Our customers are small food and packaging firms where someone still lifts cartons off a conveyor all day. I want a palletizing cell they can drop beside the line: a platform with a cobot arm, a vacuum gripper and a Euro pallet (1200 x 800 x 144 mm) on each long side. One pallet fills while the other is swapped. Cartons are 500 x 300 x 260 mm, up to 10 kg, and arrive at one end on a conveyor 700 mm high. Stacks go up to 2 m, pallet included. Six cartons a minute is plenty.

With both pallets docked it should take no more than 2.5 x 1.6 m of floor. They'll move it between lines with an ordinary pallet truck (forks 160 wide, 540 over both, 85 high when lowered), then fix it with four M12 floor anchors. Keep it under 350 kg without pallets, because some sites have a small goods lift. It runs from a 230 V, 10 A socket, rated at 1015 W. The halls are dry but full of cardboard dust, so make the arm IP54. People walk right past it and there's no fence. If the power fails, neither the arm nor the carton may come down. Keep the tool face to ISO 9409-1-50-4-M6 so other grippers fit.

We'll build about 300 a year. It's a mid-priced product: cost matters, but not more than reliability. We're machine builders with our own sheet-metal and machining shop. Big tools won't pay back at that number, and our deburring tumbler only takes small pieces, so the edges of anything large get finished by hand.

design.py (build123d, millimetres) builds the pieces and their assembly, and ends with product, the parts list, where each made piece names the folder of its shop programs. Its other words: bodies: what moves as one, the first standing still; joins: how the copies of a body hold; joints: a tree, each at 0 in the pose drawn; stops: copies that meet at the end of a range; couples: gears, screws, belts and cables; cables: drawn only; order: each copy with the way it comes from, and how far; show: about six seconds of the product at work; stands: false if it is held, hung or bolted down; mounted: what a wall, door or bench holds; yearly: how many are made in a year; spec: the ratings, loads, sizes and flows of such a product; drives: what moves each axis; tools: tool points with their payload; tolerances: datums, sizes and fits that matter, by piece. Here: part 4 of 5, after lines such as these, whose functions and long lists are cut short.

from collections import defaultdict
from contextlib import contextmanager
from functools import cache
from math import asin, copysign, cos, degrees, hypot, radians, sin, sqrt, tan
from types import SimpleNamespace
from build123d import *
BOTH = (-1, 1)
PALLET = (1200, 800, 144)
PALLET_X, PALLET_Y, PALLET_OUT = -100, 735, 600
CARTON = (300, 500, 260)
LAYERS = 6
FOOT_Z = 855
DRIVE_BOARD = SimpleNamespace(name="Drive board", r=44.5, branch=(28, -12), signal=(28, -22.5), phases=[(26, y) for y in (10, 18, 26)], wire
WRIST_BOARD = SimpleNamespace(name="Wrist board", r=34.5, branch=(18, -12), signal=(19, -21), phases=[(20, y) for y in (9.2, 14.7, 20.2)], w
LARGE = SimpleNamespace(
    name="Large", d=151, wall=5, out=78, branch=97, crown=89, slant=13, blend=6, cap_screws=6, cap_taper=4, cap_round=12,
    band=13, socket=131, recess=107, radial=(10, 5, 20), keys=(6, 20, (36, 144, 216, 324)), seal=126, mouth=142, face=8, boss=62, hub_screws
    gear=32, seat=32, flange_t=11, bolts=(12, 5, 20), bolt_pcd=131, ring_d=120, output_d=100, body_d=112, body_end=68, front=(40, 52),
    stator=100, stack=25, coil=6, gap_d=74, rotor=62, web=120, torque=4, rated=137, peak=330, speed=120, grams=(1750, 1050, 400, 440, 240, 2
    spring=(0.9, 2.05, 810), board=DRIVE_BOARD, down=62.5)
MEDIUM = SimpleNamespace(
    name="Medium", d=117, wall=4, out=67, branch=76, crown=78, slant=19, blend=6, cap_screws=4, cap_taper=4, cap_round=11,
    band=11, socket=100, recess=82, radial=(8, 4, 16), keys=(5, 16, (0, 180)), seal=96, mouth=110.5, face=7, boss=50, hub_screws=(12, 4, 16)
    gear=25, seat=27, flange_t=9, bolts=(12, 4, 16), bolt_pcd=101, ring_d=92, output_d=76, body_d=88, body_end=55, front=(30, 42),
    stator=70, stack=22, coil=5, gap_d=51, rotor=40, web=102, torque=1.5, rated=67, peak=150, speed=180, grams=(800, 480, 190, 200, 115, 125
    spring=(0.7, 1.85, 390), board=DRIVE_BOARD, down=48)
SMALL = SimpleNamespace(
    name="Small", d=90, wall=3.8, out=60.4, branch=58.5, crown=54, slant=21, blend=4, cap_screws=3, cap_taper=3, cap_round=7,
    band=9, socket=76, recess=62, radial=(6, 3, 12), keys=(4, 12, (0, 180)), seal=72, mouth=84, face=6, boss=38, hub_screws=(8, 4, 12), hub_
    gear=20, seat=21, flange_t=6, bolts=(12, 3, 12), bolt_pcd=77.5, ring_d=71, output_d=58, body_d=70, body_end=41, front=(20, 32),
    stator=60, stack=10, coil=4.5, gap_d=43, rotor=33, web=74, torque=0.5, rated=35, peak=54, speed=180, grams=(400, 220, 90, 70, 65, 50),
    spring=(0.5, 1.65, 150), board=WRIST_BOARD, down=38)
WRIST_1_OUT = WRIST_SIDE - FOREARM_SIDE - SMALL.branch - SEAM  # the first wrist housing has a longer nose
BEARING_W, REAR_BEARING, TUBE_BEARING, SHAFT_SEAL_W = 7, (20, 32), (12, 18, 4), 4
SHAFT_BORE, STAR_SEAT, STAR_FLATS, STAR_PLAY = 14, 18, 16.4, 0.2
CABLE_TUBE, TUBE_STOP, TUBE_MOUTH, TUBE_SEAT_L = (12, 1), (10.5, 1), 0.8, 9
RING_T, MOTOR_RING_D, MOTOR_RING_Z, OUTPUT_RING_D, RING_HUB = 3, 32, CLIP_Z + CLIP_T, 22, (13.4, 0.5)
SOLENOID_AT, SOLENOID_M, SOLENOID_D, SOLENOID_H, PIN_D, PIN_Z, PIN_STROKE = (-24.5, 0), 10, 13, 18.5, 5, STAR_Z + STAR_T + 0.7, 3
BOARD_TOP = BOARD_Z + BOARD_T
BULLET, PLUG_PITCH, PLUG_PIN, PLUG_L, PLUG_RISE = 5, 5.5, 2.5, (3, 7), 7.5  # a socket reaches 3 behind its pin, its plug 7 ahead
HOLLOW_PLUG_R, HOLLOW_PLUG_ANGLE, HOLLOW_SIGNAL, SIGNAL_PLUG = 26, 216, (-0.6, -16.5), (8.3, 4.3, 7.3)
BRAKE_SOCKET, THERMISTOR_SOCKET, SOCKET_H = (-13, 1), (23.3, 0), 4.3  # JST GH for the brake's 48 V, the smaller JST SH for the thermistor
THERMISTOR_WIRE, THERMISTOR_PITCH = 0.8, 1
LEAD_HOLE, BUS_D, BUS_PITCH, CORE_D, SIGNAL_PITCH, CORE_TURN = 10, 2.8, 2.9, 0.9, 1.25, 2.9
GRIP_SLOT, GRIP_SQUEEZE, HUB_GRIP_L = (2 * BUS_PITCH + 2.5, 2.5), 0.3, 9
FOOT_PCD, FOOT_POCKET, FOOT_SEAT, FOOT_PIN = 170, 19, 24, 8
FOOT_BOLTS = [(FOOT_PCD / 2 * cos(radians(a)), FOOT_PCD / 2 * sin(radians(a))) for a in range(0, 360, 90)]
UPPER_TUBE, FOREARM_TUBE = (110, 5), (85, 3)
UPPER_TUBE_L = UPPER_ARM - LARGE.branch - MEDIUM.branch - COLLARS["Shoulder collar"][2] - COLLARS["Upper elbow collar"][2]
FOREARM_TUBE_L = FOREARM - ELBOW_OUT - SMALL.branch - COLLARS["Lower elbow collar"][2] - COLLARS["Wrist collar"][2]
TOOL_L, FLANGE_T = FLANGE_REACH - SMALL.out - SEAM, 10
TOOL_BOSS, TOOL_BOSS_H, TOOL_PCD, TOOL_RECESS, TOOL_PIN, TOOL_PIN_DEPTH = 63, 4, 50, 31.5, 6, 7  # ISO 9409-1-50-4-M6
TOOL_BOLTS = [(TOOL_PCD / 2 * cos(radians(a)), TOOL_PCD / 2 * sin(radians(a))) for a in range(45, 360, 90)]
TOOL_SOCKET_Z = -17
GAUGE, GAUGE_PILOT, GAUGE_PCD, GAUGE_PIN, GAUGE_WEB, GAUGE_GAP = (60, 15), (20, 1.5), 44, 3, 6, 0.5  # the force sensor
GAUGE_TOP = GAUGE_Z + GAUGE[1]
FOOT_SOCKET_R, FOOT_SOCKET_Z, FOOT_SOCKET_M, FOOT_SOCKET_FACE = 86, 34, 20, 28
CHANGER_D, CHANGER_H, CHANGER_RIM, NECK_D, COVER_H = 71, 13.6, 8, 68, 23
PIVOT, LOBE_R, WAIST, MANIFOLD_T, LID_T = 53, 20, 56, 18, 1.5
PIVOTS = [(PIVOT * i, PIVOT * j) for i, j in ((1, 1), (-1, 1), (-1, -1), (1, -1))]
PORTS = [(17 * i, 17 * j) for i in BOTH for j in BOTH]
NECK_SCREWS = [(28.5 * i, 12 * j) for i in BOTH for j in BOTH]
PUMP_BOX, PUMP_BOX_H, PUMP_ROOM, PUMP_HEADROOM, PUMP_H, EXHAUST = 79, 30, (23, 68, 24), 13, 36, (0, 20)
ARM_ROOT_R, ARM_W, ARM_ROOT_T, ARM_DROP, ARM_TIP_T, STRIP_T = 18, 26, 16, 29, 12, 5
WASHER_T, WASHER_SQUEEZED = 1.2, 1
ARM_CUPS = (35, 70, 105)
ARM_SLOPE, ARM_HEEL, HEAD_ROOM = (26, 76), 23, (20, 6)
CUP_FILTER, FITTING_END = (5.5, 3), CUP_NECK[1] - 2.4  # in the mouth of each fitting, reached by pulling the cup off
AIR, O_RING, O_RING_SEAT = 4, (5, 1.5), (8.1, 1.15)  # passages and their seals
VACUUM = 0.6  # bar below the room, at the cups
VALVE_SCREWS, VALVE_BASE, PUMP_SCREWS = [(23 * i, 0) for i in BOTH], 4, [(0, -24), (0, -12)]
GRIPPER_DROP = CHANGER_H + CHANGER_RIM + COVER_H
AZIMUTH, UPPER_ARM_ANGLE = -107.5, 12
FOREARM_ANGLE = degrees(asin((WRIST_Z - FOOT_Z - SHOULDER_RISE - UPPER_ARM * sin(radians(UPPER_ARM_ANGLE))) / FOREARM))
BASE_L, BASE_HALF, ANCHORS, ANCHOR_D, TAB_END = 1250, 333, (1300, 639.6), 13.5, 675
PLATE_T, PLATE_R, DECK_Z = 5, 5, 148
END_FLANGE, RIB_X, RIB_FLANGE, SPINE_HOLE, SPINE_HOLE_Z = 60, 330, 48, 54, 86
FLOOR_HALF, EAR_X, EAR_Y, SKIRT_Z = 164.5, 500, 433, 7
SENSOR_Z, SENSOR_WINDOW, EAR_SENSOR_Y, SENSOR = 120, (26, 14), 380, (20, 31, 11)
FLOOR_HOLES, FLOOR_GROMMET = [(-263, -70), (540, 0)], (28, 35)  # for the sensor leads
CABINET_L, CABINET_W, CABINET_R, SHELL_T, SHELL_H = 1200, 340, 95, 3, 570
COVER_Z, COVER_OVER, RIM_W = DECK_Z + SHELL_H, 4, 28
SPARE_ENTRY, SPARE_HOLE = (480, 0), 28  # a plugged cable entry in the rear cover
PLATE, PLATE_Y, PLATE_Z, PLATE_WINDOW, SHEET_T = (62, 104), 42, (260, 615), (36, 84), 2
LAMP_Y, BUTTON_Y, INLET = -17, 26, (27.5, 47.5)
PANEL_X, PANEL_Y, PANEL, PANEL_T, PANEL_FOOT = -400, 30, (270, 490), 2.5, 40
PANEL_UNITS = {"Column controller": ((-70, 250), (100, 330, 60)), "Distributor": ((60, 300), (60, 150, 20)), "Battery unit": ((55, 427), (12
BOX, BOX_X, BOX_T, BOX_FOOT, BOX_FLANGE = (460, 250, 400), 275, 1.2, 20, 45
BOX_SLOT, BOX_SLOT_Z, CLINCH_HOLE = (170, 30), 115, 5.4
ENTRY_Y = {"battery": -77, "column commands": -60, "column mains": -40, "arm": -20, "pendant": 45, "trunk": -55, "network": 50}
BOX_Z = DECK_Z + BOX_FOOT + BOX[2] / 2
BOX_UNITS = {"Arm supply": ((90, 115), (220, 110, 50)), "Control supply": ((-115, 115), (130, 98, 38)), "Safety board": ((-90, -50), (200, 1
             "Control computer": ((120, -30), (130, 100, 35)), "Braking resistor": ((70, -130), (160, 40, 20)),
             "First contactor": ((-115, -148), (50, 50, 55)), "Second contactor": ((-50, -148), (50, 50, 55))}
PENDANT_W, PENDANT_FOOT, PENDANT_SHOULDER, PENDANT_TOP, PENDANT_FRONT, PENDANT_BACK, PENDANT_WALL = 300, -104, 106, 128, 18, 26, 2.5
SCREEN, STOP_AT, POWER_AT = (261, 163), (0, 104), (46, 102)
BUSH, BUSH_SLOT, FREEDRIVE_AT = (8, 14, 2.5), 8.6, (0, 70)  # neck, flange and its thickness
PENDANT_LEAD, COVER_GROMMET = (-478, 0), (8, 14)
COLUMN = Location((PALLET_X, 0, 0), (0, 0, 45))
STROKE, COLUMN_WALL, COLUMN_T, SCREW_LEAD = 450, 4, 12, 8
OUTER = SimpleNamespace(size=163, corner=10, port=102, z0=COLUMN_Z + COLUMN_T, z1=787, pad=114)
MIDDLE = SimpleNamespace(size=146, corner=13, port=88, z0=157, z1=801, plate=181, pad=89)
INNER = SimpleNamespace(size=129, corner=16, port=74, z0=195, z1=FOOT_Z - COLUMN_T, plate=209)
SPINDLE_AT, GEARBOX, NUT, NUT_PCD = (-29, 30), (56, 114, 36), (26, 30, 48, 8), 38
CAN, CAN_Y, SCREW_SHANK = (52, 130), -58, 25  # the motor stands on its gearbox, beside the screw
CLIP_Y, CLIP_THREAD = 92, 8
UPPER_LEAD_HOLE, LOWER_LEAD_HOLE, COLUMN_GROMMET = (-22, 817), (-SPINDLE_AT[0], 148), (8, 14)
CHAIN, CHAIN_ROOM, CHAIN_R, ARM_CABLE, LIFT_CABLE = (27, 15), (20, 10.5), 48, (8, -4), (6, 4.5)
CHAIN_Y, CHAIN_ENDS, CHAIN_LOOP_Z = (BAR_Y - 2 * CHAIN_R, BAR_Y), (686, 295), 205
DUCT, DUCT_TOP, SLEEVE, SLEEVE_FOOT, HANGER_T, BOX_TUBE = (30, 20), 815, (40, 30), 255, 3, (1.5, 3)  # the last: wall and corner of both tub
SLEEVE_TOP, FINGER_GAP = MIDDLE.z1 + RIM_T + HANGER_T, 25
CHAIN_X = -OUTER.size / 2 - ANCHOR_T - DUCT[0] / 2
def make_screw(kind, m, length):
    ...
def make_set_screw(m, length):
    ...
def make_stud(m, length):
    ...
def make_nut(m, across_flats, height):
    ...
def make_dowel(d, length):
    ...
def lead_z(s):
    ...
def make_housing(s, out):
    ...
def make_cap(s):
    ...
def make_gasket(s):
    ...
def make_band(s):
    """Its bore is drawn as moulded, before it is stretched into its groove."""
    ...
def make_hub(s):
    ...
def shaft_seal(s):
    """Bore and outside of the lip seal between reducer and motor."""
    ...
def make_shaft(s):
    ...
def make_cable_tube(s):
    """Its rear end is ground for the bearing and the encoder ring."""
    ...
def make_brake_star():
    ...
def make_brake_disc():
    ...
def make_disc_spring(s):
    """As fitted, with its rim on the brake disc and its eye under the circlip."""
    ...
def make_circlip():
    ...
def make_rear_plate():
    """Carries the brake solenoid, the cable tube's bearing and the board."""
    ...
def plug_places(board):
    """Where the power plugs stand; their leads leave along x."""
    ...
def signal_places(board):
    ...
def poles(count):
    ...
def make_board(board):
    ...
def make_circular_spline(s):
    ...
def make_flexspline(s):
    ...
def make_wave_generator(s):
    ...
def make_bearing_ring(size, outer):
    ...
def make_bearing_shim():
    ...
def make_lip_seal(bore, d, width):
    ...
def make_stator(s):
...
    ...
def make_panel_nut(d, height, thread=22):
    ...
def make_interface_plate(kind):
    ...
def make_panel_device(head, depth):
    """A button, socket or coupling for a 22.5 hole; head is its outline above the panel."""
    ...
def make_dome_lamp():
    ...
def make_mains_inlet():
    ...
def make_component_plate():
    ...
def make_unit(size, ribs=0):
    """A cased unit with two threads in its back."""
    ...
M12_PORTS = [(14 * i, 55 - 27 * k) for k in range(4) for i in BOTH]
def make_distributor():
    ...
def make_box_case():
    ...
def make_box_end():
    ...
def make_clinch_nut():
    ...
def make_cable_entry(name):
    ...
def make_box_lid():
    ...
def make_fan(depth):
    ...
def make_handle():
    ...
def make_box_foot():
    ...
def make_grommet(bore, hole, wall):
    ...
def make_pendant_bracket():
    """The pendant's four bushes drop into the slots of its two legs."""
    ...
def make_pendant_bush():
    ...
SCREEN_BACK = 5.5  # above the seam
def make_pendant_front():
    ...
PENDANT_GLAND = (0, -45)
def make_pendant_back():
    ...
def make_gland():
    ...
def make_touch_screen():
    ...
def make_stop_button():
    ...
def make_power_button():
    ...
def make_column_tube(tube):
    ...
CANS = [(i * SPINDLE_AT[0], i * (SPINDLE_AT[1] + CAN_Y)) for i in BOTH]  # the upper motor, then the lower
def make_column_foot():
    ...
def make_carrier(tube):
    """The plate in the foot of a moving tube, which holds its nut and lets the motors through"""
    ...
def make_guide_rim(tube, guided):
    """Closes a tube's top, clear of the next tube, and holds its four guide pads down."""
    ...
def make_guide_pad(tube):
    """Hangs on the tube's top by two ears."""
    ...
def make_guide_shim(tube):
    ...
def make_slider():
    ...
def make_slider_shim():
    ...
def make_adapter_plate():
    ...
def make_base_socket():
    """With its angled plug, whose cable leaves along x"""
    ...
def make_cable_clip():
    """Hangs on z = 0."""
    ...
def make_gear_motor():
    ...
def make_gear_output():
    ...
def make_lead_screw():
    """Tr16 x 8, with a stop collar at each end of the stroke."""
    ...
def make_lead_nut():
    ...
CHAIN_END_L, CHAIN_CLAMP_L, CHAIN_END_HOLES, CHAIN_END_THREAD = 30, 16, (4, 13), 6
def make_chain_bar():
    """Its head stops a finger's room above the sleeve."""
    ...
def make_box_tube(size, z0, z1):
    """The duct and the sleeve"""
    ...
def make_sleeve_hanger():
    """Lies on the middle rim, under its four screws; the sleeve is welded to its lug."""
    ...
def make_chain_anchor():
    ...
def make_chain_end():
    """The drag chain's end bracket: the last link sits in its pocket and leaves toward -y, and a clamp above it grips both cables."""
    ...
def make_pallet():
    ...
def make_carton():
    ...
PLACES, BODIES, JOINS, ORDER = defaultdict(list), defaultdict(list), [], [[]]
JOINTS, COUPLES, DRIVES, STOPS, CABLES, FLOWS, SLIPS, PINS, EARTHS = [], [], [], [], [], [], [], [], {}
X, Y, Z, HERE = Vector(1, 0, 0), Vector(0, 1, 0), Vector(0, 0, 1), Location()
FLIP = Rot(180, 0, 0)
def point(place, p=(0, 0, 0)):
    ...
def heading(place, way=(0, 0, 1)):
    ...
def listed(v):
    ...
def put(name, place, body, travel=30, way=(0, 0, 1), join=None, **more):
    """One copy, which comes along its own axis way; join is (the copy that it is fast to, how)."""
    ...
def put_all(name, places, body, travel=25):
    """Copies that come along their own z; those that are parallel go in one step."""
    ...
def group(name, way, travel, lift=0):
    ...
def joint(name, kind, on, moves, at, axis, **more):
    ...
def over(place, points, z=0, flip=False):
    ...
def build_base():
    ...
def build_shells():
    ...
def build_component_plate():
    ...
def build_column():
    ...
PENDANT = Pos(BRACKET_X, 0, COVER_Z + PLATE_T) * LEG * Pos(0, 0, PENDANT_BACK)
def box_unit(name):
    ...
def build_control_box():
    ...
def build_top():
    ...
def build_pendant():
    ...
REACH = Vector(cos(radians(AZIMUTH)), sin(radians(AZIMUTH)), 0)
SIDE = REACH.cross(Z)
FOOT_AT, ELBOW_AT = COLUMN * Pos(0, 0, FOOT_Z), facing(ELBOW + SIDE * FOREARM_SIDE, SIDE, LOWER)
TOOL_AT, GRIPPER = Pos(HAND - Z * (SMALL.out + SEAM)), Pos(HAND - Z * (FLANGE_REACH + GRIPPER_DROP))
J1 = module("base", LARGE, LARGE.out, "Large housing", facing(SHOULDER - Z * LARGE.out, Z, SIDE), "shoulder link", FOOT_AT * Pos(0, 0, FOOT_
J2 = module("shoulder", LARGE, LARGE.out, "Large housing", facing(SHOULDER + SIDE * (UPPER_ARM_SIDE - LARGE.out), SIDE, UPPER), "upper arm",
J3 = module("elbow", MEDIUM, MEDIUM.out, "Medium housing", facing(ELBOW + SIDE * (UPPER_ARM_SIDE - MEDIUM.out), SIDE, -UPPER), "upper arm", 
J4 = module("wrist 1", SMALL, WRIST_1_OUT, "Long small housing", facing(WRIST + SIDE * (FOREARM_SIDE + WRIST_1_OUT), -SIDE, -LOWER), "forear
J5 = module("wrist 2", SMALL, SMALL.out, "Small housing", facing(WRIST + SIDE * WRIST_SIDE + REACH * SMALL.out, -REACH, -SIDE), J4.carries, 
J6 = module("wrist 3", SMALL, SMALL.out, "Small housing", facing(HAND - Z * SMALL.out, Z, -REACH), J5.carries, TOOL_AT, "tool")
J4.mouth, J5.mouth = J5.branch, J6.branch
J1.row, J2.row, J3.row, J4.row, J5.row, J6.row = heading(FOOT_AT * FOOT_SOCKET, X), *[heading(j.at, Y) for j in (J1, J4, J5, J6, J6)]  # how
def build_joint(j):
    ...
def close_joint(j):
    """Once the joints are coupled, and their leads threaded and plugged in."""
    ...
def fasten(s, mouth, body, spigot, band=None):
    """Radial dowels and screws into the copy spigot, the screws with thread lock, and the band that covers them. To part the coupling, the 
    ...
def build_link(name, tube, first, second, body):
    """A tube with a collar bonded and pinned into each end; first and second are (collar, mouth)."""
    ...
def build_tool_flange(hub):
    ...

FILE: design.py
def build_arm():
    with group("foot", Z, 30):
        put("Arm foot", FOOT_AT, J1.carries, 0)
        put("Base socket", FOOT_AT * FOOT_SOCKET, J1.carries, 40)
    put_all("Cap screw M8x35", over(FOOT_AT, FOOT_BOLTS, FOOT_SEAT), J1.carries, 80)
    for j in (J1, J2):
        with group(j.name + " joint", heading(j.mouth), 30):
            hub = build_joint(j)
        fasten(LARGE, j.mouth, j.carries, hub, "Base band" if j is J1 else None)
    spigot = build_link("upper arm tube", "Upper arm tube", ("Shoulder collar", J2.branch), ("Upper elbow collar", J3.branch), J2.body)
    for j in (J3, J4, J5, J6):
        with group(j.name + " joint", heading(j.branch, -Z), 30):
            hub = build_joint(j)
        fasten(j.s, j.branch, j.body, spigot)
        spigot = hub
        if j is J3:
            put("Elbow", ELBOW_AT, J3.carries, 30, (0, 0, -1))
            fasten(MEDIUM, J3.mouth, J3.carries, hub)
            spigot = build_link("forearm tube", "Forearm tube", ("Lower elbow collar", ELBOW_AT * ELBOW_MOUTHS[1]), ("Wrist collar", J4.branch), J3.carries)
    build_tool_flange(spigot)
    for j in (J1, J2, J3, J4, J5, J6):
        close_joint(j)
    bend = FOREARM_ANGLE - UPPER_ARM_ANGLE  # the elbow's drive turns 360 each way, but past 160 the wrist meets the upper arm
    for j, on, moves, axis, now, limit in ((J1, J1.carries, J1.body, Z, AZIMUTH, 360), (J2, J1.body, J2.body, SIDE, UPPER_ARM_ANGLE, 360), (J3, J2.body, J3.carries, SIDE, bend, 160),
                                           (J4, J4.body, J4.carries, SIDE, -FOREARM_ANGLE, 360), (J5, J5.body, J5.carries, REACH, 90, 360), (J6, J6.body, J6.carries, -Z, AZIMUTH + 90, 360)):
        joint(j.name, "hinge", on, moves, point(j.at), axis, range=[round(-limit - now, 1), round(limit - now, 1)])
        joint(j.name + " rotor", "hinge", j.body, j.name + " rotor", point(j.at), axis)
    for j, star, pair in SLIPS:
        joint(star, "hinge", j.name + " rotor", star, point(j.at), heading(j.at), holds_by=pair)
    for j, pin, pair in PINS:
        joint(pin, "slide", j.body, pin, point(j.at, (*SOLENOID_AT, j.s.web + PIN_Z)), heading(j.at, -Z), range=[0, PIN_STROKE], holds_by=pair)


def build_gripper():
    body, face = "tool", GRIPPER * Pos(0, 0, GRIPPER_DROP)
    under, low = GRIPPER * Pos(0, 0, -MANIFOLD_T), GRIPPER * Pos(0, 0, -MANIFOLD_T - PUMP_BOX_H)
    put("Dowel 6x12", face * Pos(0, TOOL_PCD / 2, -6), body, 15, (0, 0, -1), ("Tool flange-1", "press"))
    put("Changer head", face, body, 20, (0, 0, -1))
    put_all("Cap screw M6x12", over(face, TOOL_BOLTS, -5, True), body)
    with group("gripper", -Z, 20):
        manifold = put("Manifold", GRIPPER, body, 0)
        put("Manifold lid", GRIPPER, body, join=(manifold, "glue"))  # the bond seals the air grooves
        put("Valve block", GRIPPER * Pos(0, 0, LID_T), body)
        put_all("Cap screw M3x12", over(GRIPPER, VALVE_SCREWS, LID_T + VALVE_BASE), body)
        put("Gripper cover", GRIPPER, body)
        put("Changer neck", GRIPPER, body)
        with group("pump", -Z, 20):
            put("Pump housing", under, body, 0)
            put("Vacuum pump", under * Pos(0, 0, -PUMP_ROOM[2]), body)
            put_all("Sunk screw M3x12", over(low, PUMP_SCREWS, flip=True), body)
            put_all("Port seal", over(under, PORTS, -O_RING_SEAT[1] / 2), body, 10)
        put_all("Cap screw M4x50", over(low, NECK_SCREWS, 5, True), body, 55)
        cups = [(place, body) for place in over(low, PORTS)]
        for k, (x, y) in enumerate(PIVOTS):
            name, at = f"gripper arm {k + 1}", under * Pos(x, y, -WASHER_SQUEEZED) * Rot(0, 0, 90 if y > 0 else -90)
            washer = put("Friction washer", at, body, 10, (0, 0, -1))
            with group(name, -Z, 20):
                arm = put("Gripper arm", at, name, 0)
                put("Cup strip", at * Pos(0, 0, -ARM_DROP), name, 10, (0, 0, -1), (arm, "glue"))
                put("Passage plug", at * ARM_PORT * Pos(0, 0, -0.3), name, 10)  # with thread sealant, as the cup fittings
            put("Pivot seal", at * Pos(0, 0, HEAD_ROOM[1] - ARM_ROOT_T) * FLIP, body, 15)
            put("Pivot screw", at * Pos(0, 0, HEAD_ROOM[1] - ARM_ROOT_T - WASHER_SQUEEZED) * FLIP, body, 35)  # sets the friction
            cups += [(at * Pos(r, 0, -ARM_DROP), name) for r in ARM_CUPS]
            port = [copysign(PORTS[-1][0], a) for a in (x, y)]  # air is drawn from the arm's last cup through its pivot to the valve block
            FLOWS.append({"of": "air", "bar": VACUUM, "in": listed(point(cups[-1][0], (0, 0, -10))), "out": listed(point(GRIPPER, (*port, LID_T / 2))), "bore": 2.5})
            way = 1 if x * y > 0 else -1  # positive swings the arm toward its neighbour across the gripper
            joint(name, "hinge", body, name, point(at), Z * way, range=[-180, 90], holds_by=[washer, arm], after={f"gripper arm {(k ^ 1) + 1}": -90})
        for place, carrier in cups:
            fitting = put("Cup fitting", place, carrier, 10, (0, 0, -1))
            put("Cup filter", place * Pos(0, 0, FITTING_END), carrier, 10, (0, 0, -1), (fitting, "press"))
            put("Suction cup", place, carrier, 10, (0, 0, -1), (fitting, "snap"))


def build_load():
    (w, length, h), x0, inner = CARTON, PALLET_X - PALLET[0] / 2, PALLET_Y - PALLET[1] / 2
    for name, side in (("right pallet", -1), ("left pallet", 1)):
        under = [put("Pallet", Pos(PALLET_X, side * PALLET_Y, 0), name, 300, (0, side, 0))] * 6
        joint(name, "slide", "platform", name, (PALLET_X, side * PALLET_Y, 0), Y * side, range=[0, PALLET_OUT], comes_out=True, lifts_off=True)
    for z in range(PALLET[2], PALLET[2] + LAYERS * h, h):
        layer = put_all("Carton", [Pos(x0 + w * (k + 0.5), inner + length / 2, z) for k in range(4)]
                        + [Location((x, inner + length + w / 2, z), (0, 0, 90)) for x in (x0 + length / 2, x0 + PALLET[0] - length / 2)], "left pallet", 100)
        JOINS.extend([a, b, "rests"] for a, b in zip(layer, under))
        under = layer
    put("Carton", Pos(x0 + w / 2, length / 2 - inner - PALLET[1], PALLET[2]), "tool", 600, (0, -1, 0))


for build in (build_base, build_column, build_component_plate, build_control_box, build_shells, build_top, build_pendant, build_arm, build_gripper, build_load):
    build()


# ---------------------------------------------------------------- cables
# Rails
#   230 V, 10 A   mains inlet with switch and fuse -> arm supply, control supply and column controller
#   earth         inlet -> floor; floor -> inlet plate, control box and its lid, both shells and the component plate; the arm cable -> base socket and column top
#   48 V, 25 A    arm supply -> 30 A fuse on the safety board -> first and second contactor in series -> safety board's arm terminal, with the braking resistor -> arm cable
#                 -> the six boards in a chain, on 2.5 mm2. The first contactor closes on no load; a relay and 47 ohm across the second charge the boards' 2.7 mF in 0.6 s before it closes.
#                 The three drive boards pass 25 A and give 20 A a phase; the three wrist boards pass 15 A and give 5 A. Logic and brake have a 1 A fuse on each
#   24 V, 6 A     control supply -> safety board -> computer, fan, pendant, distributor. The battery unit lies across this rail at the safety board, carries it without mains,
#                 charges only while the lifts stand, and goes off with the pendant's power button
#   24 V, 1 A     safety board's tool output, which no stop cuts -> arm cable -> through the six boards -> force sensor -> tool socket -> changer -> valve block and pump
#   24 V, 2 x 15 A  column controller -> the two lift motors with their brakes and Hall encoders; the upper one's lead runs in the drag chain
# Each joint's motor, thermistor, brake solenoid and two encoders hang on its own board. A four-core lead beside the power leads carries RS-485 and the tool's 24 V.
# The force sensor's board passes the tool's commands on: eight cores (24 V, 0 V, RS-485, two outputs to grip and release, two inputs from the vacuum sensors)
# run to the tool socket, and on through the changer's eight pins to the valve block's controller.
# Each joint board has a second processor on a regulator of its own, which reads both encoders, the three currents and the bus. It alone lets the gate drivers
# have their 12 V, and its transistor lies in series with the brake's; at a broken limit, or if the two processors disagree or one falls silent, torque goes and the brake falls.
# Lamps, buttons and the four pallet sensors go to the distributor, and its trunk to the safety board.
# The stop button's two channels start a stop of category 1: the drives ramp down under power, and after 0.5 s each channel of the safety board opens its own 48 V contactor
# and the column controller's safe stop input; a welded contactor shows at its mirror contact and bars the next start.
# The brake pins then fall into standing stars; if the mains fails at speed, the stars slip.
# The pump runs on through a stop, and without mains on the battery unit; once that is empty, the valve block's non-return valves keep the vacuum in the cups for a while.

def lead(d, route, finish="black rubber", then=()):
    """A cable through corners (body, point); each corner is rounded, by a third entry if it has one. It runs on through the marks (body, point, way) in then."""
    ways = [(b[1] - a[1]).normalized() for a, b in zip(route, route[1:])]
    marks = [(route[0][0], route[0][1], ways[0])]
    for (body, p, *radius), a, b in zip(route[1:], ways, ways[1:]):
        back = (radius or [3.15 * d])[0] * tan(radians(a.get_angle(b)) / 2)
        marks += [(body, p - a * back, a), (body, p + b * back, b)]
    marks += [(route[-1][0], route[-1][1], ways[-1]), *then]
    marks = [m for m, after in zip(marks, marks[1:] + [None]) if not after or (after[1] - m[1]).length > 1]
    CABLES.append({"d": d, "finish": finish, "through": [[body, listed(p), listed(way)] for body, p, way in marks]})


def route(body, place, *points):
    return [(body, point(place, p[:3]), *p[3:]) for p in points]


def fixed(d, *points, finish="black rubber"):
    lead(d, route("platform", HERE, *points), finish)


PAIR = ((-1, "black plastic"), (1, "red plastic"))
BUS = ("red plastic", "black plastic", "blue plastic")  # plus, minus and the four-core lead
TOOL_CORES = ("white", "brown", "green", "yellow", "grey", "pink", "blue", "red")  # RS-485 A and B, two inputs, 24 V, two outputs, 0 V


def on_board(j):
    return j.at * Pos(0, 0, j.s.web + BOARD_TOP)


def hollow_lane(j, k):
    """Where a lead of the bus passes the cable holder."""
    return heading(plug_places(j.s.board)["hollow"], Y) * (1 - k) * BUS_PITCH

def bus_end(j, role, k):
    """Where a power lead leaves its plug, or where the four-core lead's jacket ends beside its plug, over the board."""
    if k < 2:
        return point(plug_places(j.s.board)[role], (PLUG_L[1], poles(2)[k][1], PLUG_RISE))
    plug = signal_places(j.s.board)[role].position
    way = (hollow_lane(j, k) - plug).normalized() if role == "hollow" else X
    return plug + way * (1.5 * SIGNAL_PITCH + CORE_TURN + 0.1) + Z * (SIGNAL_PLUG[2] + CORE_TURN)


def bare_cores(j, role):
    """Stripped of the jacket, the four cores turn down into their plug one by one, on three times their own diameter."""
    end = bus_end(j, role, 2)
    for n, colour in enumerate(("brown", "white", "green", "yellow")):
        pin = point(signal_places(j.s.board)[role], ((n - 1.5) * SIGNAL_PITCH, 0, SIGNAL_PLUG[2]))
        lead(CORE_D, route(j.body, on_board(j), tuple(pin - Z * 1.5), (pin.X, pin.Y, end.Z), tuple(end + (end - pin - Z * CORE_TURN).normalized() * 1.5)), colour + " plastic")


def over_edge(j, end):
    """From a plug to where its lead turns down beside the board."""
    return route(j.body, on_board(j), tuple(end), (sqrt(j.s.down ** 2 - end.Y ** 2), end.Y, end.Z))


def via_hollow(j, k, aside):
    """From a board down the cable tube to the hub."""
    end, top = bus_end(j, "hollow", k), hollow_lane(j, k)
    x, y = aside.dot(heading(j.at, X)), aside.dot(heading(j.at, Y))
    return route(j.body, on_board(j), tuple(end), (top.X, top.Y, end.Z), (top.X, top.Y, -8)) + route(j.carries, j.at, (x, y, HUB_GRIP_L + 3), (x, y, -3))


def via_branch(j, k, aside):
    """From a board past the motor into the branch."""
    y = aside.dot(heading(j.at, Y))
    return over_edge(j, bus_end(j, "branch", k)) + route(j.body, j.at, (j.s.down, y, j.out), (j.s.branch - 3, y, j.out))


def wire_arm():
    """Each joint gets its leads and their two grips on the bench; the free ends go up the next branch as the joints are coupled, and are plugged in while the caps are off."""
    socket_at = FOOT_AT * FOOT_SOCKET
    for k, finish in enumerate(BUS):
        offset = (1 - k) * BUS_PITCH
        aside, level = lambda j: heading(j.at, Y) * offset, heading(socket_at, X) * offset
        lead(BUS_D, [(J1.carries, p + level) for p in (point(socket_at, (0, 0, -22)), point(FOOT_AT, (0, 0, FOOT_SOCKET_Z)))] + via_hollow(J1, k, level)[::-1], finish)
        lead(BUS_D, via_branch(J1, k, aside(J1)) + via_hollow(J2, k, aside(J1))[::-1], finish)
        lead(BUS_D, via_branch(J2, k, aside(J2)) + via_branch(J3, k, aside(J2))[::-1], finish)
        lead(BUS_D, via_hollow(J3, k, aside(J4)) + [(J3.carries, ELBOW_AT.position + aside(J4), 50)] + via_branch(J4, k, aside(J4))[::-1], finish)
        for a, b in ((J4, J5), (J5, J6)):
            lead(BUS_D, via_hollow(a, k, aside(b)) + via_branch(b, k, aside(b))[::-1], finish)
    lead(BUS_D, via_hollow(J6, 2, X * 0) + route("tool", TOOL_AT, (0, 0, GAUGE_TOP + GAUGE_PILOT[1])), BUS[2])
    for j in (J1, J2, J3, J4, J5, J6):
        s, coil = j.s, j.s.stator / 2 - 2
        for role in ("hollow", "branch"):
            bare_cores(j, role)
        for k, (x, y) in enumerate(s.board.phases):
            aside = (k - 1) * (s.board.wire + 0.1)
            lead(s.board.wire, over_edge(j, Vector(x + PLUG_L[1], y, PLUG_RISE)) + route(j.body, j.at, (s.down, aside, lead_z(s)), (coil, aside, lead_z(s))), "orange plastic")
        for i, finish in PAIR:
            (x, y), z, pole = THERMISTOR_SOCKET, lead_z(s) + 2.5, THERMISTOR_PITCH / 2 * i
            lead(THERMISTOR_WIRE, route(j.body, on_board(j), (x, y + pole, SOCKET_H), (x, y + pole, SOCKET_H + 3.5), (s.down, pole, SOCKET_H + 3.5))
                 + route(j.body, j.at, (s.down, pole, z), (coil, pole, z)), "white plastic")
            x, y = BRAKE_SOCKET
            lead(1, route(j.body, on_board(j), (x, y + 0.6 * i, SOCKET_H), (x, y + 0.6 * i, SOCKET_H + 3.5), (SOLENOID_AT[0] + SOLENOID_D / 2 - 0.3, y + 0.6 * i, SOCKET_H + 3.5)), finish)
    r, drop = SMALL.d / 2, -TOOL_L - CHANGER_H / 2
    lead(4, route("tool", TOOL_AT, (0, r + 7, TOOL_SOCKET_Z), (0, r + 21, TOOL_SOCKET_Z), (0, r + 21, drop), (0, CHANGER_D / 2, drop)))  # eight cores, as the next
    lead(4, route("tool", GRIPPER, (0, 16, COVER_H + CHANGER_RIM - 5), (0, 16, LID_T + 9)))
    for n, colour in enumerate(TOOL_CORES):
        x, step = (n % 4 - 1.5) * 1.3, (n // 4 - 0.5) * 1.3
        lead(1.1, route("tool", TOOL_AT, (x, r - 11, TOOL_SOCKET_Z + step), (x, 6 - step, TOOL_SOCKET_Z + step), (x, 6 - step, GAUGE_TOP + GAUGE_PILOT[1])), colour + " plastic")
    for d, x, y, finish in (*[(1.5, i, 1.5, finish) for i, finish in PAIR], (4, 0, -2.5, "clear")):  # the pump's leads and its suction hose
        lead(d, route("tool", GRIPPER, (x, y, LID_T), (x, y, PUMP_H - MANIFOLD_T - PUMP_ROOM[2])), finish)


def on_unit(name, x=0, z=0, y=30):
    """The last two corners of a cable that ends on the face of a unit in the control box."""
    end = point(box_unit(name), (x, z, BOX_UNITS[name][1][2]))
    return (end.X, y, end.Z), tuple(end)


def wire_earth():
    """4 mm2, one wire to a lug."""
    lug, slot = {name: tuple(point(place, (13.5, 0, 4))) for name, place in EARTHS.items()}, BOX_Z - BOX_SLOT_Z - 7
    down = lambda name, z: [(*lug[name][:2], z), lug[name]]
    up = lambda name, z: down("to " + name, z)[::-1]
    (x, y, z), low = lug["lid"], DECK_Z + 17.5
    for points in (up("inlet", slot) + [(CABINET_L / 2 + SHEET_T - 28, lug["to inlet"][1], slot)],
                   up("inlet plate", lug["inlet plate"][2]) + [lug["inlet plate"]],
                   up("control box", slot) + down("control box", slot),
                   up("lid", z + 110) + [(x, y + 45, z + 110), (x, y + 45, z), (x, y, z)],  # slack to lay the lid aside
                   *[up(side + " shell", DECK_Z + 40) + [(520, 138 * j, DECK_Z + 40)] + down(side + " shell", DECK_Z + 40) for side, j in (("left", 1), ("right", -1))],
                   up("component plate", low) + [(515, -113, low), (lug["component plate"][0], -113, low)] + down("component plate", low)):
        fixed(3.5, *points, finish="green plastic")


def in_chain(across, top):
    """Down the drag chain and up again. The controller runs both stages in step, so the loop rises with the middle tube and stays under the sleeve."""
    x, (y0, y1), entry = CHAIN_X + across, CHAIN_Y, CHAIN_ENDS[0] + 26
    return (route("platform", COLUMN, (x, y0, entry)) + route("middle tube", COLUMN, *[(x, y, CHAIN_LOOP_Z - CHAIN_R, CHAIN_R - 0.6) for y in CHAIN_Y])
            + route("column top", COLUMN, (x, y1, CHAIN_ENDS[1]), (x, y1, top)))


def spiral_cord(x, y, top, foot, turns=8, r=20):
    """Marks of a cord that hangs from the column's top to the upper motor, and stretches by the stroke."""
    z0, fall = top - 45, (top - foot - 90) / turns
    places = [COLUMN * Pos(x, y, z0 - fall * k / 4) * Rot(0, 0, 90 * k) for k in range(4 * turns + 1)]
    return [*[("column top" if k <= 2 * turns else "middle tube", point(p, (r, 0, 0)), heading(p, (0, 6.28 * r, -fall)).normalized()) for k, p in enumerate(places)],
            ("middle tube", point(COLUMN, (x, y, foot)), -Z)]


def wire_column():
    (cx, cz), (_, ch, _) = PANEL_UNITS["Column controller"]
    cx, c0, c1, high, entry = PANEL_X + cx, DECK_Z + cz - ch / 2, DECK_Z + cz + ch / 2, BOX_Z + BOX_SLOT_Z, CHAIN_ENDS[0] + 26
    x, z = SPINDLE_AT[0], LOWER_LEAD_HOLE[1]
    lead(6, route("platform", HERE, (cx, -10, c0), (cx, -10, 185), (-250, -10, 185)) + route("platform", COLUMN, (x, 150, z + 14), (x, 90, z), (x, SPINDLE_AT[1] + GEARBOX[0] / 2, z)))
    (x, y), hole, z = CANS[0], -UPPER_LEAD_HOLE[0], UPPER_LEAD_HOLE[1]
    lead(LIFT_CABLE[0], route("platform", HERE, (cx, -10, c1), (cx, -10, entry - 5)) + route("platform", COLUMN, (CHAIN_X - 30, 10, entry - 5)) + in_chain(LIFT_CABLE[1], z + 9)
         + route("column top", COLUMN, (-50, 84, z + 7), (hole, 88, z), (hole, y + 12, z), (x, y, z - 5), (x, y, z - 25)), then=spiral_cord(x, y, z - 25, MIDDLE.plate + CAN[1]))
    for across in ((CHAIN[0] - CHAIN[1]) / 2 * i for i in BOTH):
        ends = [route(body, COLUMN, (CHAIN_X + across, y, z - CHAIN_CLAMP_L)) for body, y, z in zip(("platform", "column top"), CHAIN_Y, CHAIN_ENDS)]
        lead(CHAIN[1], ends[0] + in_chain(across, 0)[1:3] + ends[1], "black plastic")
    clip, plug = (CLIP_Y - 12, FOOT_Z - COLUMN_T - 5.5), FOOT_AT * FOOT_SOCKET * Pos(0, 0, 24)
    drop = point(plug, (54, 0, 0))
    x, y = CHAIN_X + ARM_CABLE[1], ENTRY_Y["arm"]
    lead(ARM_CABLE[0], route("platform", HERE, *on_unit("Safety board", 40, 30, y)[::-1], (225, y, high), (15, y, high))
         + route("platform", COLUMN, (10, -105, high), (10, -105, entry), (x + 31, -105, entry), (x, -74, entry)) + in_chain(ARM_CABLE[1], clip[1]) + route("column top", COLUMN, (-75, *clip), (66, *clip))
         + route("column top", HERE, (drop.X, drop.Y, clip[1] - 3.5), tuple(drop)) + route("column top", plug, (16, 0, 0)))


def wire_pendant():
    """Its cable hangs in two loops in the front bay, 1.5 m to draw out."""
    (x, _), high, top, low = PENDANT_LEAD, BOX_Z + BOX_SLOT_Z, 675, 300
    loops = [(x + 60 * k, 100, z) for k, zs in enumerate(((top, low), (low, top), (top, low), (low, top))) for z in zs]
    lead(6, route("pendant", PENDANT, (*PENDANT_GLAND, SCREEN_BACK), (*PENDANT_GLAND, -PENDANT_BACK - 40))
         + route("platform", HERE, (*PENDANT_LEAD, COVER_Z + 30), (*PENDANT_LEAD, top), *loops, (-200, 124, top), (-30, 124, high), *[(x, ENTRY_Y["pendant"], high) for x in (20, 128)], *on_unit("Safety board", -57, 20, ENTRY_Y["pendant"])))
    for (x, y), pairs in ((STOP_AT, (-2, 2)), (POWER_AT, (0,))):  # to the screen's board, where the pendant's cable ends
        for i, finish in [(i + k, finish) for k in pairs for i, finish in PAIR]:
            lead(1.5, route("pendant", PENDANT, (x + i, y - (9 if x == 0 else 6), SCREEN_BACK + 0.5 - 5 * (x == 0)), (x + i, SCREEN[1] / 2 + 8, 0.5), (x + i, 20, 0.5)), finish)
    for i, finish in PAIR:
        lead(1.5, route("pendant", PENDANT, (i, FREEDRIVE_AT[1], 14 - PENDANT_BACK), (i, FREEDRIVE_AT[1], -1.5), (i, 20, -1.5)), finish)


def wire_cabinet():
    low, high, face, rear = BOX_Z - BOX_SLOT_Z, BOX_Z + BOX_SLOT_Z, -CABINET_L / 2 - SHEET_T, CABINET_L / 2 + SHEET_T - 28
    fixed(7, (rear, PLATE_Y, low + 5), (440, PLATE_Y, low + 5), *on_unit("Arm supply", 75, 0, PLATE_Y))
    for a, b, d in ((("Arm supply", -90, 30), ("Control supply", 45, 30), 6), (("Arm supply", -90, -35), ("Safety board", 85, 45), 7), (("Control supply", 0, -30), ("Safety board", -25, 45), 5),
                    (("Safety board", 85, 0), ("Control computer", -45, -20), 5), (("Safety board", 85, -45), ("Braking resistor", -40, 0), 5)):
        fixed(d, *on_unit(*a)[::-1], *on_unit(*b))
    for a, b in ((("Safety board", -45, -20), ("First contactor", -14, 12)), (("First contactor", 12, -12), ("Second contactor", -12, -12)), (("Second contactor", 14, 12), ("Safety board", 60, -20))):
        fixed(3.5, *on_unit(*a)[::-1], *on_unit(*b), finish="red plastic")  # the 48 V rail through both contactors, 4 mm2
    for x, name in ((-20, "First contactor"), (35, "Second contactor")):  # coil and mirror contact, four cores
        fixed(4, *on_unit("Safety board", x, -45, 45)[::-1], *on_unit(name, 0, 12, 45), finish="grey rubber")
    for i, finish in PAIR:
        fixed(1.6, *on_unit("Control computer", 50, i, 42)[::-1], (BOX_X + BOX[0] / 2 - 27, 42, BOX_Z - 30 + i), finish=finish)
    (cx, cz), (_, ch, _) = PANEL_UNITS["Column controller"]
    cx, c1 = PANEL_X + cx, DECK_Z + cz + ch / 2
    for d, x, y, lane, unit in ((7, -20, -10, ENTRY_Y["column mains"], ("Control supply", -32, 0)), (5, 20, -20, ENTRY_Y["column commands"], ("Safety board", -85, 45))):
        fixed(d, (cx + x, y, c1), (cx + x, y, c1 + 40), (-280, -125, c1 + 40), (-30, -125, high), (20, lane, high), (100, lane, high), *on_unit(*unit, lane + 20))
    (bx, bz), (_, _, bt) = PANEL_UNITS["Battery unit"]
    x, z, lane = PANEL_X + bx + 5, DECK_Z + bz - 30, ENTRY_Y["battery"]
    fixed(5, (x, PANEL_Y - bt, z), (x, -135, z), (-30, -135, high), (20, lane, high), (100, lane, high), *on_unit("Safety board", -25, 15, lane + 20))
    (dx, dz), (_, dh, dt) = PANEL_UNITS["Distributor"]
    ports = [(PANEL_X + dx + x, PANEL_Y - dt - 30, DECK_Z + dz + z) for x, z in M12_PORTS]
    for k, (side, y, depth) in enumerate((j, y, depth) for y, depth in ((BUTTON_Y, 36), (LAMP_Y, 26)) for j in BOTH):
        (px, py, pz), z, lane = ports[k], PLATE_Z[1] + y, -75 - 6 * k
        fixed(4, (face + depth, side * PLATE_Y, z), (-548, side * PLATE_Y, z), (-548, lane, z), (px, lane, z), (px, lane, pz), (px, py, pz), finish="grey rubber")
    for k, side in enumerate(BOTH):
        (hx, hy), (px, py, pz) = FLOOR_HOLES[0], ports[4 + k]
        fixed(4, (PALLET_X, side * (BASE_HALF - PLATE_T - SENSOR[1] - 1), SENSOR_Z), (PALLET_X, side * 220, SENSOR_Z), (hx + 6 * side, side * 180, SENSOR_Z), (hx + 6 * side, hy, SENSOR_Z),
              (hx + 6 * side, hy, pz), (px, hy, pz), (px, py, pz), finish="grey rubber")
        (hx, hy), (px, py, pz), z, lane = FLOOR_HOLES[1], ports[6 + k], DECK_Z + 10, -124 + 4 * side
        fixed(4, (EAR_X + PLATE_T + SENSOR[1] + 1, side * EAR_SENSOR_Y, SENSOR_Z), (hx + 12, side * EAR_SENSOR_Y, SENSOR_Z), (hx + 8, 5 * side, SENSOR_Z), (hx + 8, 5 * side, z), (60, 5 * side - 20, z),
              (-30, lane, z), (px, lane, z), (px, lane, pz), (px, py, pz), finish="grey rubber")
    fixed(8, (PANEL_X + dx, PANEL_Y - dt / 2, DECK_Z + dz - dh / 2), (PANEL_X + dx, PANEL_Y - dt / 2, low), (PANEL_X + dx + 60, -124, low), (-30, -124, low), *[(x, ENTRY_Y["trunk"], low) for x in (20, 160)],
          *on_unit("Safety board", 0, -40, 20), finish="grey rubber")
    fixed(5, (face + 30, PLATE_Y, PLATE_Z[0]), (-550, PLATE_Y, PLATE_Z[0]), (-500, 125, low), (-30, 125, low), *[(x, ENTRY_Y["network"], low) for x in (20, 395)],
          *on_unit("Control computer", 0, -30, ENTRY_Y["network"]), finish="blue plastic")


for wire in (wire_arm, wire_earth, wire_column, wire_pendant, wire_cabinet):
    wire()


def copies(name, piece):
    return [place * piece for place in PLACES[name]]


if __name__ == "__main__":
    assembly = Compound(children=[
        *copies("Fork channel", make_fork_channel()),  # Fork channel
        *copies("Front end plate", make_end_plate(False)),  # Front end plate
        *copies("Rear end plate", make_end_plate(True)),  # Rear end plate
        *copies("Cross rib", make_cross_rib()),  # Cross rib
        *copies("Column seat", make_column_seat()),  # Column seat
        *copies("Floor", make_floor()),  # Floor
        *copies("Left deck", make_deck(1)),  # Left deck
        *copies("Right deck", make_deck(-1)),  # Right deck
        *copies("Front cover", make_top_cover(True)),  # Front cover
        *copies("Rear cover", make_top_cover(False)),  # Rear cover
        *copies("Pendant bracket", make_pendant_bracket()),  # Pendant bracket
        *copies("Chain bar", make_chain_bar()),  # Chain bar
        *copies("Cable duct", make_box_tube(DUCT, CHAIN_ENDS[1], DUCT_TOP)),  # Cable duct
        *copies("Chain sleeve", make_box_tube(SLEEVE, SLEEVE_FOOT, SLEEVE_TOP)),  # Chain sleeve
        *copies("Sleeve hanger", make_sleeve_hanger()),  # Sleeve hanger
        *copies("Chain anchor", make_chain_anchor()),  # Chain anchor
        *copies("Sensor bracket", make_sensor_bracket()),  # Sensor bracket
        *copies("Half shell", make_half_shell()),  # Half shell
        *copies("Top rim", make_shell_rim(True)),  # Top rim
        *copies("Bottom rim", make_shell_rim(False)),  # Bottom rim
        *copies("Door keeper", make_keeper()),  # Door keeper
        *copies("Left-hand door", make_door(1)),  # Left-hand door
        *copies("Right-hand door", make_door(-1)),  # Right-hand door
        *copies("Blank plate", make_interface_plate("blank")),  # Blank plate
        *copies("Lamp plate", make_interface_plate("lamp")),  # Lamp plate
        *copies("Socket plate", make_interface_plate("socket")),  # Socket plate
        *copies("Inlet plate", make_interface_plate("inlet")),  # Inlet plate
        *copies("Component plate", make_component_plate()),  # Component plate
        *copies("Box case", make_box_case()),  # Box case
        *copies("Box end", make_box_end()),  # Box end
        *copies("Box lid", make_box_lid()),  # Box lid
        *copies("Outer tube", make_column_tube(OUTER)),  # Outer tube
        *copies("Middle tube", make_column_tube(MIDDLE)),  # Middle tube
        *copies("Inner tube", make_column_tube(INNER)),  # Inner tube
        *copies("Column foot", make_column_foot()),  # Column foot
        *copies("Middle carrier", make_carrier(MIDDLE)),  # Middle carrier
        *copies("Inner carrier", make_carrier(INNER)),  # Inner carrier
        *copies("Adapter plate", make_adapter_plate()),  # Adapter plate
        *copies("Outer rim", make_guide_rim(OUTER, MIDDLE)),  # Outer rim
        *copies("Middle rim", make_guide_rim(MIDDLE, INNER)),  # Middle rim
        *copies("Slider", make_slider()),  # Slider
        *copies("Slider shim", make_slider_shim()),  # Slider shim
        *copies("Guide pad", make_guide_pad(MIDDLE)),  # Guide pad
        *copies("Guide shim", make_guide_shim(MIDDLE)),  # Guide shim
        *copies("Wide guide pad", make_guide_pad(OUTER)),  # Wide guide pad
        *copies("Wide guide shim", make_guide_shim(OUTER)),  # Wide guide shim
        *copies("Pendant front", make_pendant_front()),  # Pendant front
        *copies("Pendant back", make_pendant_back()),  # Pendant back
        *copies("Arm foot", make_foot()),  # Arm foot
        *copies("Large housing", make_housing(LARGE, LARGE.out)),  # Large housing
        *copies("Medium housing", make_housing(MEDIUM, MEDIUM.out)),  # Medium housing
        *copies("Long small housing", make_housing(SMALL, WRIST_1_OUT)),  # Long small housing
        *copies("Small housing", make_housing(SMALL, SMALL.out)),  # Small housing
        *copies("Elbow", make_elbow()),  # Elbow
        *copies("Shoulder collar", make_collar("Shoulder collar")),  # Shoulder collar
        *copies("Upper elbow collar", make_collar("Upper elbow collar")),  # Upper elbow collar
        *copies("Lower elbow collar", make_collar("Lower elbow collar")),  # Lower elbow collar
        *copies("Wrist collar", make_collar("Wrist collar")),  # Wrist collar
        *copies("Upper arm tube", make_link_tube(UPPER_TUBE, UPPER_TUBE_L)),  # Upper arm tube
        *copies("Forearm tube", make_link_tube(FOREARM_TUBE, FOREARM_TUBE_L)),  # Forearm tube
        *copies("Sensor housing", make_sensor_housing()),  # Sensor housing
        *copies("Tool flange", make_tool_flange()),  # Tool flange
        *copies("Flange lip", make_flange_lip()),  # Flange lip
        *copies("Base band", make_band(LARGE)),  # Base band
        *copies("Large cap", make_cap(LARGE)),  # Large cap
        *copies("Large gasket", make_gasket(LARGE)),  # Large gasket
        *copies("Large band", make_band(LARGE)),  # Large band
        *copies("Large hub", make_hub(LARGE)),  # Large hub
        *copies("Large motor shaft", make_shaft(LARGE)),  # Large motor shaft
        *copies("Large cable tube", make_cable_tube(LARGE)),  # Large cable tube
        *copies("Large circular spline", make_circular_spline(LARGE)),  # Large circular spline
        *copies("Large flexspline", make_flexspline(LARGE)),  # Large flexspline
        *copies("Large wave generator", make_wave_generator(LARGE)),  # Large wave generator
        *copies("Large stator", make_stator(LARGE)),  # Large stator
        *copies("Large windings", make_windings(LARGE)),  # Large windings
        *copies("Large rotor", make_rotor(LARGE)),  # Large rotor
        *copies("Large bearing outer ring", make_bearing_ring(LARGE.front, True)),  # Large bearing outer ring
        *copies("Large bearing inner ring", make_bearing_ring(LARGE.front, False)),  # Large bearing inner ring
        *copies("Large lip seal", make_lip_seal(LARGE.seal, LARGE.mouth, LARGE.face - 1)),  # Large lip seal
        *copies("Large shaft seal", make_lip_seal(*shaft_seal(LARGE), SHAFT_SEAL_W)),  # Large shaft seal
        *copies("Large disc spring", make_disc_spring(LARGE)),  # Large disc spring
        *copies("Medium cap", make_cap(MEDIUM)),  # Medium cap
        *copies("Medium gasket", make_gasket(MEDIUM)),  # Medium gasket
        *copies("Medium band", make_band(MEDIUM)),  # Medium band
        *copies("Medium hub", make_hub(MEDIUM)),  # Medium hub
        *copies("Medium motor shaft", make_shaft(MEDIUM)),  # Medium motor shaft
        *copies("Medium cable tube", make_cable_tube(MEDIUM)),  # Medium cable tube
        *copies("Medium circular spline", make_circular_spline(MEDIUM)),  # Medium circular spline
        *copies("Medium flexspline", make_flexspline(MEDIUM)),  # Medium flexspline
        *copies("Medium wave generator", make_wave_generator(MEDIUM)),  # Medium wave generator
        *copies("Medium stator", make_stator(MEDIUM)),  # Medium stator
        *copies("Medium windings", make_windings(MEDIUM)),  # Medium windings
        *copies("Medium rotor", make_rotor(MEDIUM)),  # Medium rotor
        *copies("Medium bearing outer ring", make_bearing_ring(MEDIUM.front, True)),  # Medium bearing outer ring
        *copies("Medium bearing inner ring", make_bearing_ring(MEDIUM.front, False)),  # Medium bearing inner ring
        *copies("Medium lip seal", make_lip_seal(MEDIUM.seal, MEDIUM.mouth, MEDIUM.face - 1)),  # Medium lip seal
        *copies("Medium shaft seal", make_lip_seal(*shaft_seal(MEDIUM), SHAFT_SEAL_W)),  # Medium shaft seal
        *copies("Medium disc spring", make_disc_spring(MEDIUM)),  # Medium disc spring
        *copies("Small cap", make_cap(SMALL)),  # Small cap
        *copies("Small gasket", make_gasket(SMALL)),  # Small gasket
        *copies("Small band", make_band(SMALL)),  # Small band
        *copies("Small hub", make_hub(SMALL)),  # Small hub
        *copies("Small motor shaft", make_shaft(SMALL)),  # Small motor shaft
        *copies("Small cable tube", make_cable_tube(SMALL)),  # Small cable tube
        *copies("Small circular spline", make_circular_spline(SMALL)),  # Small circular spline
        *copies("Small flexspline", make_flexspline(SMALL)),  # Small flexspline
        *copies("Small wave generator", make_wave_generator(SMALL)),  # Small wave generator
        *copies("Small stator", make_stator(SMALL)),  # Small stator
        *copies("Small windings", make_windings(SMALL)),  # Small windings
        *copies("Small rotor", make_rotor(SMALL)),  # Small rotor
        *copies("Small bearing outer ring", make_bearing_ring(SMALL.front, True)),  # Small bearing outer ring
        *copies("Small bearing inner ring", make_bearing_ring(SMALL.front, False)),  # Small bearing inner ring
        *copies("Small lip seal", make_lip_seal(SMALL.seal, SMALL.mouth, SMALL.face - 1)),  # Small lip seal
        *copies("Small shaft seal", make_lip_seal(*shaft_seal(SMALL), SHAFT_SEAL_W)),  # Small shaft seal
        *copies("Small disc spring", make_disc_spring(SMALL)),  # Small disc spring
        *copies("Brake star", make_brake_star()),  # Brake star
        *copies("Brake disc", make_brake_disc()),  # Brake disc
        *copies("Rear plate", make_rear_plate()),  # Rear plate
        *copies("Drive board", make_board(DRIVE_BOARD)),  # Drive board
        *copies("Wrist board", make_board(WRIST_BOARD)),  # Wrist board
        *copies("Manifold", make_manifold()),  # Manifold
        *copies("Manifold lid", make_manifold_lid()),  # Manifold lid

        *copies("Pump housing", make_pump_housing()),  # Pump housing
        *copies("Gripper arm", make_gripper_arm()),  # Gripper arm
        *copies("Cup strip", make_cup_strip()),  # Cup strip
        *copies("Gripper cover", make_gripper_cover()),  # Gripper cover
        *copies("Brake solenoid", make_solenoid()),  # Brake solenoid
        *copies("Brake pin", make_solenoid_pin()),  # Brake pin
        *copies("Circlip", make_circlip()),  # Circlip
        *copies("Bearing shim", make_bearing_shim()),  # Bearing shim
        *copies("Tube bearing outer ring", make_bearing_ring(TUBE_BEARING, True)),  # Tube bearing outer ring
        *copies("Tube bearing inner ring", make_bearing_ring(TUBE_BEARING, False)),  # Tube bearing inner ring
        *copies("Motor encoder ring", make_encoder_ring(STAR_SEAT, MOTOR_RING_D)),  # Motor encoder ring
        *copies("Output encoder ring", make_encoder_ring(CABLE_TUBE[0], OUTPUT_RING_D, RING_HUB)),  # Output encoder ring
        *copies("Encoder reader", make_encoder_reader()),  # Encoder reader
        *copies("Standoff", make_standoff(*STANDOFF_SIZES["Standoff"])),  # Standoff
        *copies("Board standoff", make_standoff(*STANDOFF_SIZES["Board standoff"])),  # Board standoff
        *copies("Bus plug", make_power_plug(2)),  # Bus plug
        *copies("Phase plug", make_power_plug(1)),  # Phase plug
        *copies("Signal plug", make_signal_plug()),  # Signal plug
        *copies("Force sensor", make_force_sensor()),  # Force sensor
        *copies("Tool socket", make_tool_socket()),  # Tool socket
        *copies("Changer head", make_changer_head()),  # Changer head
        *copies("Changer neck", make_changer_neck()),  # Changer neck
        *copies("Valve block", make_valve_block()),  # Valve block
        *copies("Vacuum pump", make_pump()),  # Vacuum pump
        *copies("Pivot screw", make_pivot_screw()),  # Pivot screw
        *copies("Friction washer", make_washer(10.2, 32)),  # Friction washer
        *copies("Pivot seal", make_washer(10.1, 18)),  # Pivot seal
        *copies("Cup fitting", make_cup_fitting()),  # Cup fitting
        *copies("Cup filter", make_cup_filter()),  # Cup filter
        *copies("Suction cup", make_cup()),  # Suction cup
        *copies("Base socket", make_base_socket()),  # Base socket
        *copies("Cable clip", make_cable_clip()),  # Cable clip
        *copies("Lift motor", make_gear_motor()),  # Lift motor
        *copies("Lift motor output", make_gear_output()),  # Lift motor output
        *copies("Lead screw", make_lead_screw()),  # Lead screw
        *copies("Lead nut", make_lead_nut()),  # Lead nut
        *copies("Chain end", make_chain_end()),  # Chain end
        *copies("Pallet sensor", make_sensor()),  # Pallet sensor
        *copies("Spine plug", make_hole_plug(SPINE_HOLE)),  # Spine plug
        *copies("Cover plug", make_hole_plug(SPARE_HOLE)),  # Cover plug
        *copies("Hinge frame leaf", make_hinge_leaf(False)),  # Hinge frame leaf
        *copies("Hinge door leaf", make_hinge_leaf(True)),  # Hinge door leaf
        *copies("Door pull", make_pull()),  # Door pull
        *copies("Latch housing", make_latch_housing()),  # Latch housing
        *copies("Latch cam", make_latch_cam()),  # Latch cam
        *copies("Latch ring", make_panel_nut(28, 5)),  # Latch ring
        *copies("Panel nut", make_panel_nut(28, 6)),  # Panel nut
        *copies("Dome lamp", make_dome_lamp()),  # Dome lamp
        *copies("Push button", make_panel_device([(15, 0), (15, 9, 1), (11, 9), (11, 11, 0.7), (0, 11)], 36)),  # Push button
        *copies("Network socket", make_panel_device([(13, 0), (13, 2, 0.7), (7, 2), (7, -10), (0, -10)], 30)),  # Network socket
        *copies("Air coupling", make_panel_device([(13, 0), (13, 5, 0.7), (6, 5), (6, 14), (4.5, 16), (6, 18), (5, 26), (0, 26)], 24)),  # Air coupling
        *copies("Mains inlet", make_mains_inlet()),  # Mains inlet
        *copies("Grommet", make_grommet(*COVER_GROMMET, PLATE_T)),  # Grommet
        *copies("Column grommet", make_grommet(*COLUMN_GROMMET, COLUMN_WALL)),  # Column grommet
        *copies("Column controller", make_unit(PANEL_UNITS["Column controller"][1])),  # Column controller
        *copies("Distributor", make_distributor()),  # Distributor
        *copies("Battery unit", make_unit(PANEL_UNITS["Battery unit"][1])),  # Battery unit
        *copies("Arm supply", make_unit(BOX_UNITS["Arm supply"][1], 10)),  # Arm supply
        *copies("Control supply", make_unit(BOX_UNITS["Control supply"][1], 6)),  # Control supply
        *copies("Safety board", make_unit(BOX_UNITS["Safety board"][1], 12)),  # Safety board
        *copies("Control computer", make_unit(BOX_UNITS["Control computer"][1], 8)),  # Control computer
        *copies("Braking resistor", make_unit(BOX_UNITS["Braking resistor"][1], 14)),  # Braking resistor
        *copies("First contactor", make_unit(BOX_UNITS["First contactor"][1])),  # First contactor
        *copies("Second contactor", make_unit(BOX_UNITS["Second contactor"][1])),  # Second contactor
        *copies("Box fan", make_fan(25)),  # Box fan
        *copies("Box filter", make_fan(12)),  # Box filter
        *copies("Box handle", make_handle()),  # Box handle
        *copies("Box foot", make_box_foot()),  # Box foot
        *copies("Touch screen", make_touch_screen()),  # Touch screen
        *copies("Emergency stop", make_stop_button()),  # Emergency stop
        *copies("Power button", make_power_button()),  # Power button
        *copies("Freedrive button", make_power_button()),  # Freedrive button
        *copies("Pendant bush", make_pendant_bush()),  # Pendant bush
        *copies("Button nut", make_panel_nut(16, 3, 12)),  # Button nut
        *copies("Earth lug", make_earth_lug()),  # Earth lug
        *copies("Earth screw", make_screw("ISO4762", 5, 12)),  # Earth screw
        *copies("Floor grommet", make_grommet(*FLOOR_GROMMET, PLATE_T)),  # Floor grommet
        *copies("Cable holder", make_cable_holder()),  # Cable holder
        *copies("Hub grip", make_hub_grip()),  # Hub grip
        *copies("Gap pad", make_gap_pad()),  # Gap pad
        *copies("Upper front entry", make_cable_entry("Upper front entry")),  # Upper front entry
        *copies("Lower front entry", make_cable_entry("Lower front entry")),  # Lower front entry
        *copies("Lower rear entry", make_cable_entry("Lower rear entry")),  # Lower rear entry
        *copies("Upper rear entry", make_cable_entry("Upper rear entry")),  # Upper rear entry
        *copies("Pendant gland", make_gland()),  # Pendant gland
        *copies("Gland nut", make_panel_nut(18, 5, 12)),  # Gland nut
        *copies("Clinch nut", make_clinch_nut()),  # Clinch nut
        *copies("Port seal", make_o_ring(*O_RING)),  # Port seal
        *copies("Earth stud", make_stud(5, 12)),  # Earth stud
        *copies("Earth nut", make_nut(5, 8, 4.7)),  # Earth nut
        *copies("Passage plug", make_set_screw(5, 5)),  # Passage plug
        *copies("Shell screw", make_screw("TAPPING", 2.9, 13)),  # Shell screw
        *copies("Bush screw", make_screw("TAPPING", 2.9, 19)),  # Bush screw
        *copies("Dowel 8x20", make_dowel(8, 20)),  # Dowel 8x20
        *copies("Dowel 6x12", make_dowel(6, 12)),  # Dowel 6x12
        *copies("Dowel 6x20", make_dowel(6, 20)),  # Dowel 6x20
        *copies("Dowel 5x16", make_dowel(5, 16)),  # Dowel 5x16
        *copies("Dowel 4x12", make_dowel(4, 12)),  # Dowel 4x12
        *copies("Button screw M5x16 with thread lock", make_screw("ISO7380", 5, 16)),  # Button screw M5x16 with thread lock
        *copies("Button screw M4x12", make_screw("ISO7380", 4, 12)),  # Button screw M4x12
        *copies("Pallet", make_pallet()),  # Pallet
        *copies("Carton", make_carton()),  # Carton
        *copies("Cap screw M3x16", make_screw("ISO4762", 3, 16)),  # Cap screw M3x16
        *copies("Sunk screw M3x8", make_screw("ISO10642", 3, 8)),  # Sunk screw M3x8
        *copies("Button screw M5x10 with thread lock", make_screw("ISO7380", 5, 10)),  # Button screw M5x10 with thread lock
        *copies("Sunk screw M5x20", make_screw("ISO10642", 5, 20)),  # Sunk screw M5x20
        *copies("Cap screw M5x16", make_screw("ISO4762", 5, 16)),  # Cap screw M5x16
        *copies("Sunk screw M4x12", make_screw("ISO10642", 4, 12)),  # Sunk screw M4x12
        *copies("Sunk screw M6x25", make_screw("ISO10642", 6, 25)),  # Sunk screw M6x25
        *copies("Button screw M5x12 with thread lock", make_screw("ISO7380", 5, 12)),  # Button screw M5x12 with thread lock
        *copies("Cap screw M10x30", make_screw("ISO4762", 10, 30)),  # Cap screw M10x30
        *copies("Button screw M4x8", make_screw("ISO7380", 4, 8)),  # Button screw M4x8
        *copies("Button screw M3x5", make_screw("ISO7380", 3, 5)),  # Button screw M3x5
        *copies("Button screw M5x8 with thread lock", make_screw("ISO7380", 5, 8)),  # Button screw M5x8 with thread lock
        *copies("Button screw M4x10", make_screw("ISO7380", 4, 10)),  # Button screw M4x10
        *copies("Button screw M6x12", make_screw("ISO7380", 6, 12)),  # Button screw M6x12
        *copies("Button screw M3x6", make_screw("ISO7380", 3, 6)),  # Button screw M3x6
        *copies("Sunk screw M5x10", make_screw("ISO10642", 5, 10)),  # Sunk screw M5x10
        *copies("Cap screw M8x35", make_screw("ISO4762", 8, 35)),  # Cap screw M8x35
        *copies("Cap screw M5x20", make_screw("ISO4762", 5, 20)),  # Cap screw M5x20
        *copies("Cap screw M4x16", make_screw("ISO4762", 4, 16)),  # Cap screw M4x16
        *copies("Sunk screw M4x16", make_screw("ISO10642", 4, 16)),  # Sunk screw M4x16
        *copies("Cap screw M3x12", make_screw("ISO4762", 3, 12)),  # Cap screw M3x12
        *copies("Cap screw M4x12", make_screw("ISO4762", 4, 12)),  # Cap screw M4x12
        *copies("Sunk screw M3x12", make_screw("ISO10642", 3, 12)),  # Sunk screw M3x12
        *copies("Cap screw M6x12", make_screw("ISO4762", 6, 12)),  # Cap screw M6x12
        *copies("Cap screw M4x50", make_screw("ISO4762", 4, 50)),  # Cap screw M4x50
    ])

STEEL, ALUMINIUM, EXTRUDED, CAST, ACETAL, RUBBER = "mild steel S235", "aluminium 6061-T6", "aluminium 6063-T6", "aluminium A356", "acetal (POM)", "rubber NBR"
BLACK, GREY, ARM_GREY, BLUE, ANODISED, SATIN = "#28282a paint", "#aeaeb0 paint", "#727274 paint", "#aed2ee plastic", "aluminium", "aluminium"
LIFT_MOTOR = "brushless spur gear motor 24 V 200 W, 5 N m at 300 rpm, motor 52 x 130 beside the output, with thrust bearing, spring-applied brake and Hall encoder"
LEAD_SCREW = "lead screw Tr16 x 8 P4 with flanged nut and stop collars"
CHANGER = "quick tool changer, robot side and tool side, with eight contact pins, ISO 9409-1-50-4-M6, 25 kg"
HINGE, LATCH = "surface hinge 42 x 45, 180 degrees", "cam latch 22 with slotted head"
SOLENOID = "brake solenoid 48 V 3 W, M10 x 1 nose, with a sprung locking pin 5, stroke 3"
TUBE_BEARING_NAME = "thin section ball bearing 6701, 12 x 18 x 4, sealed"
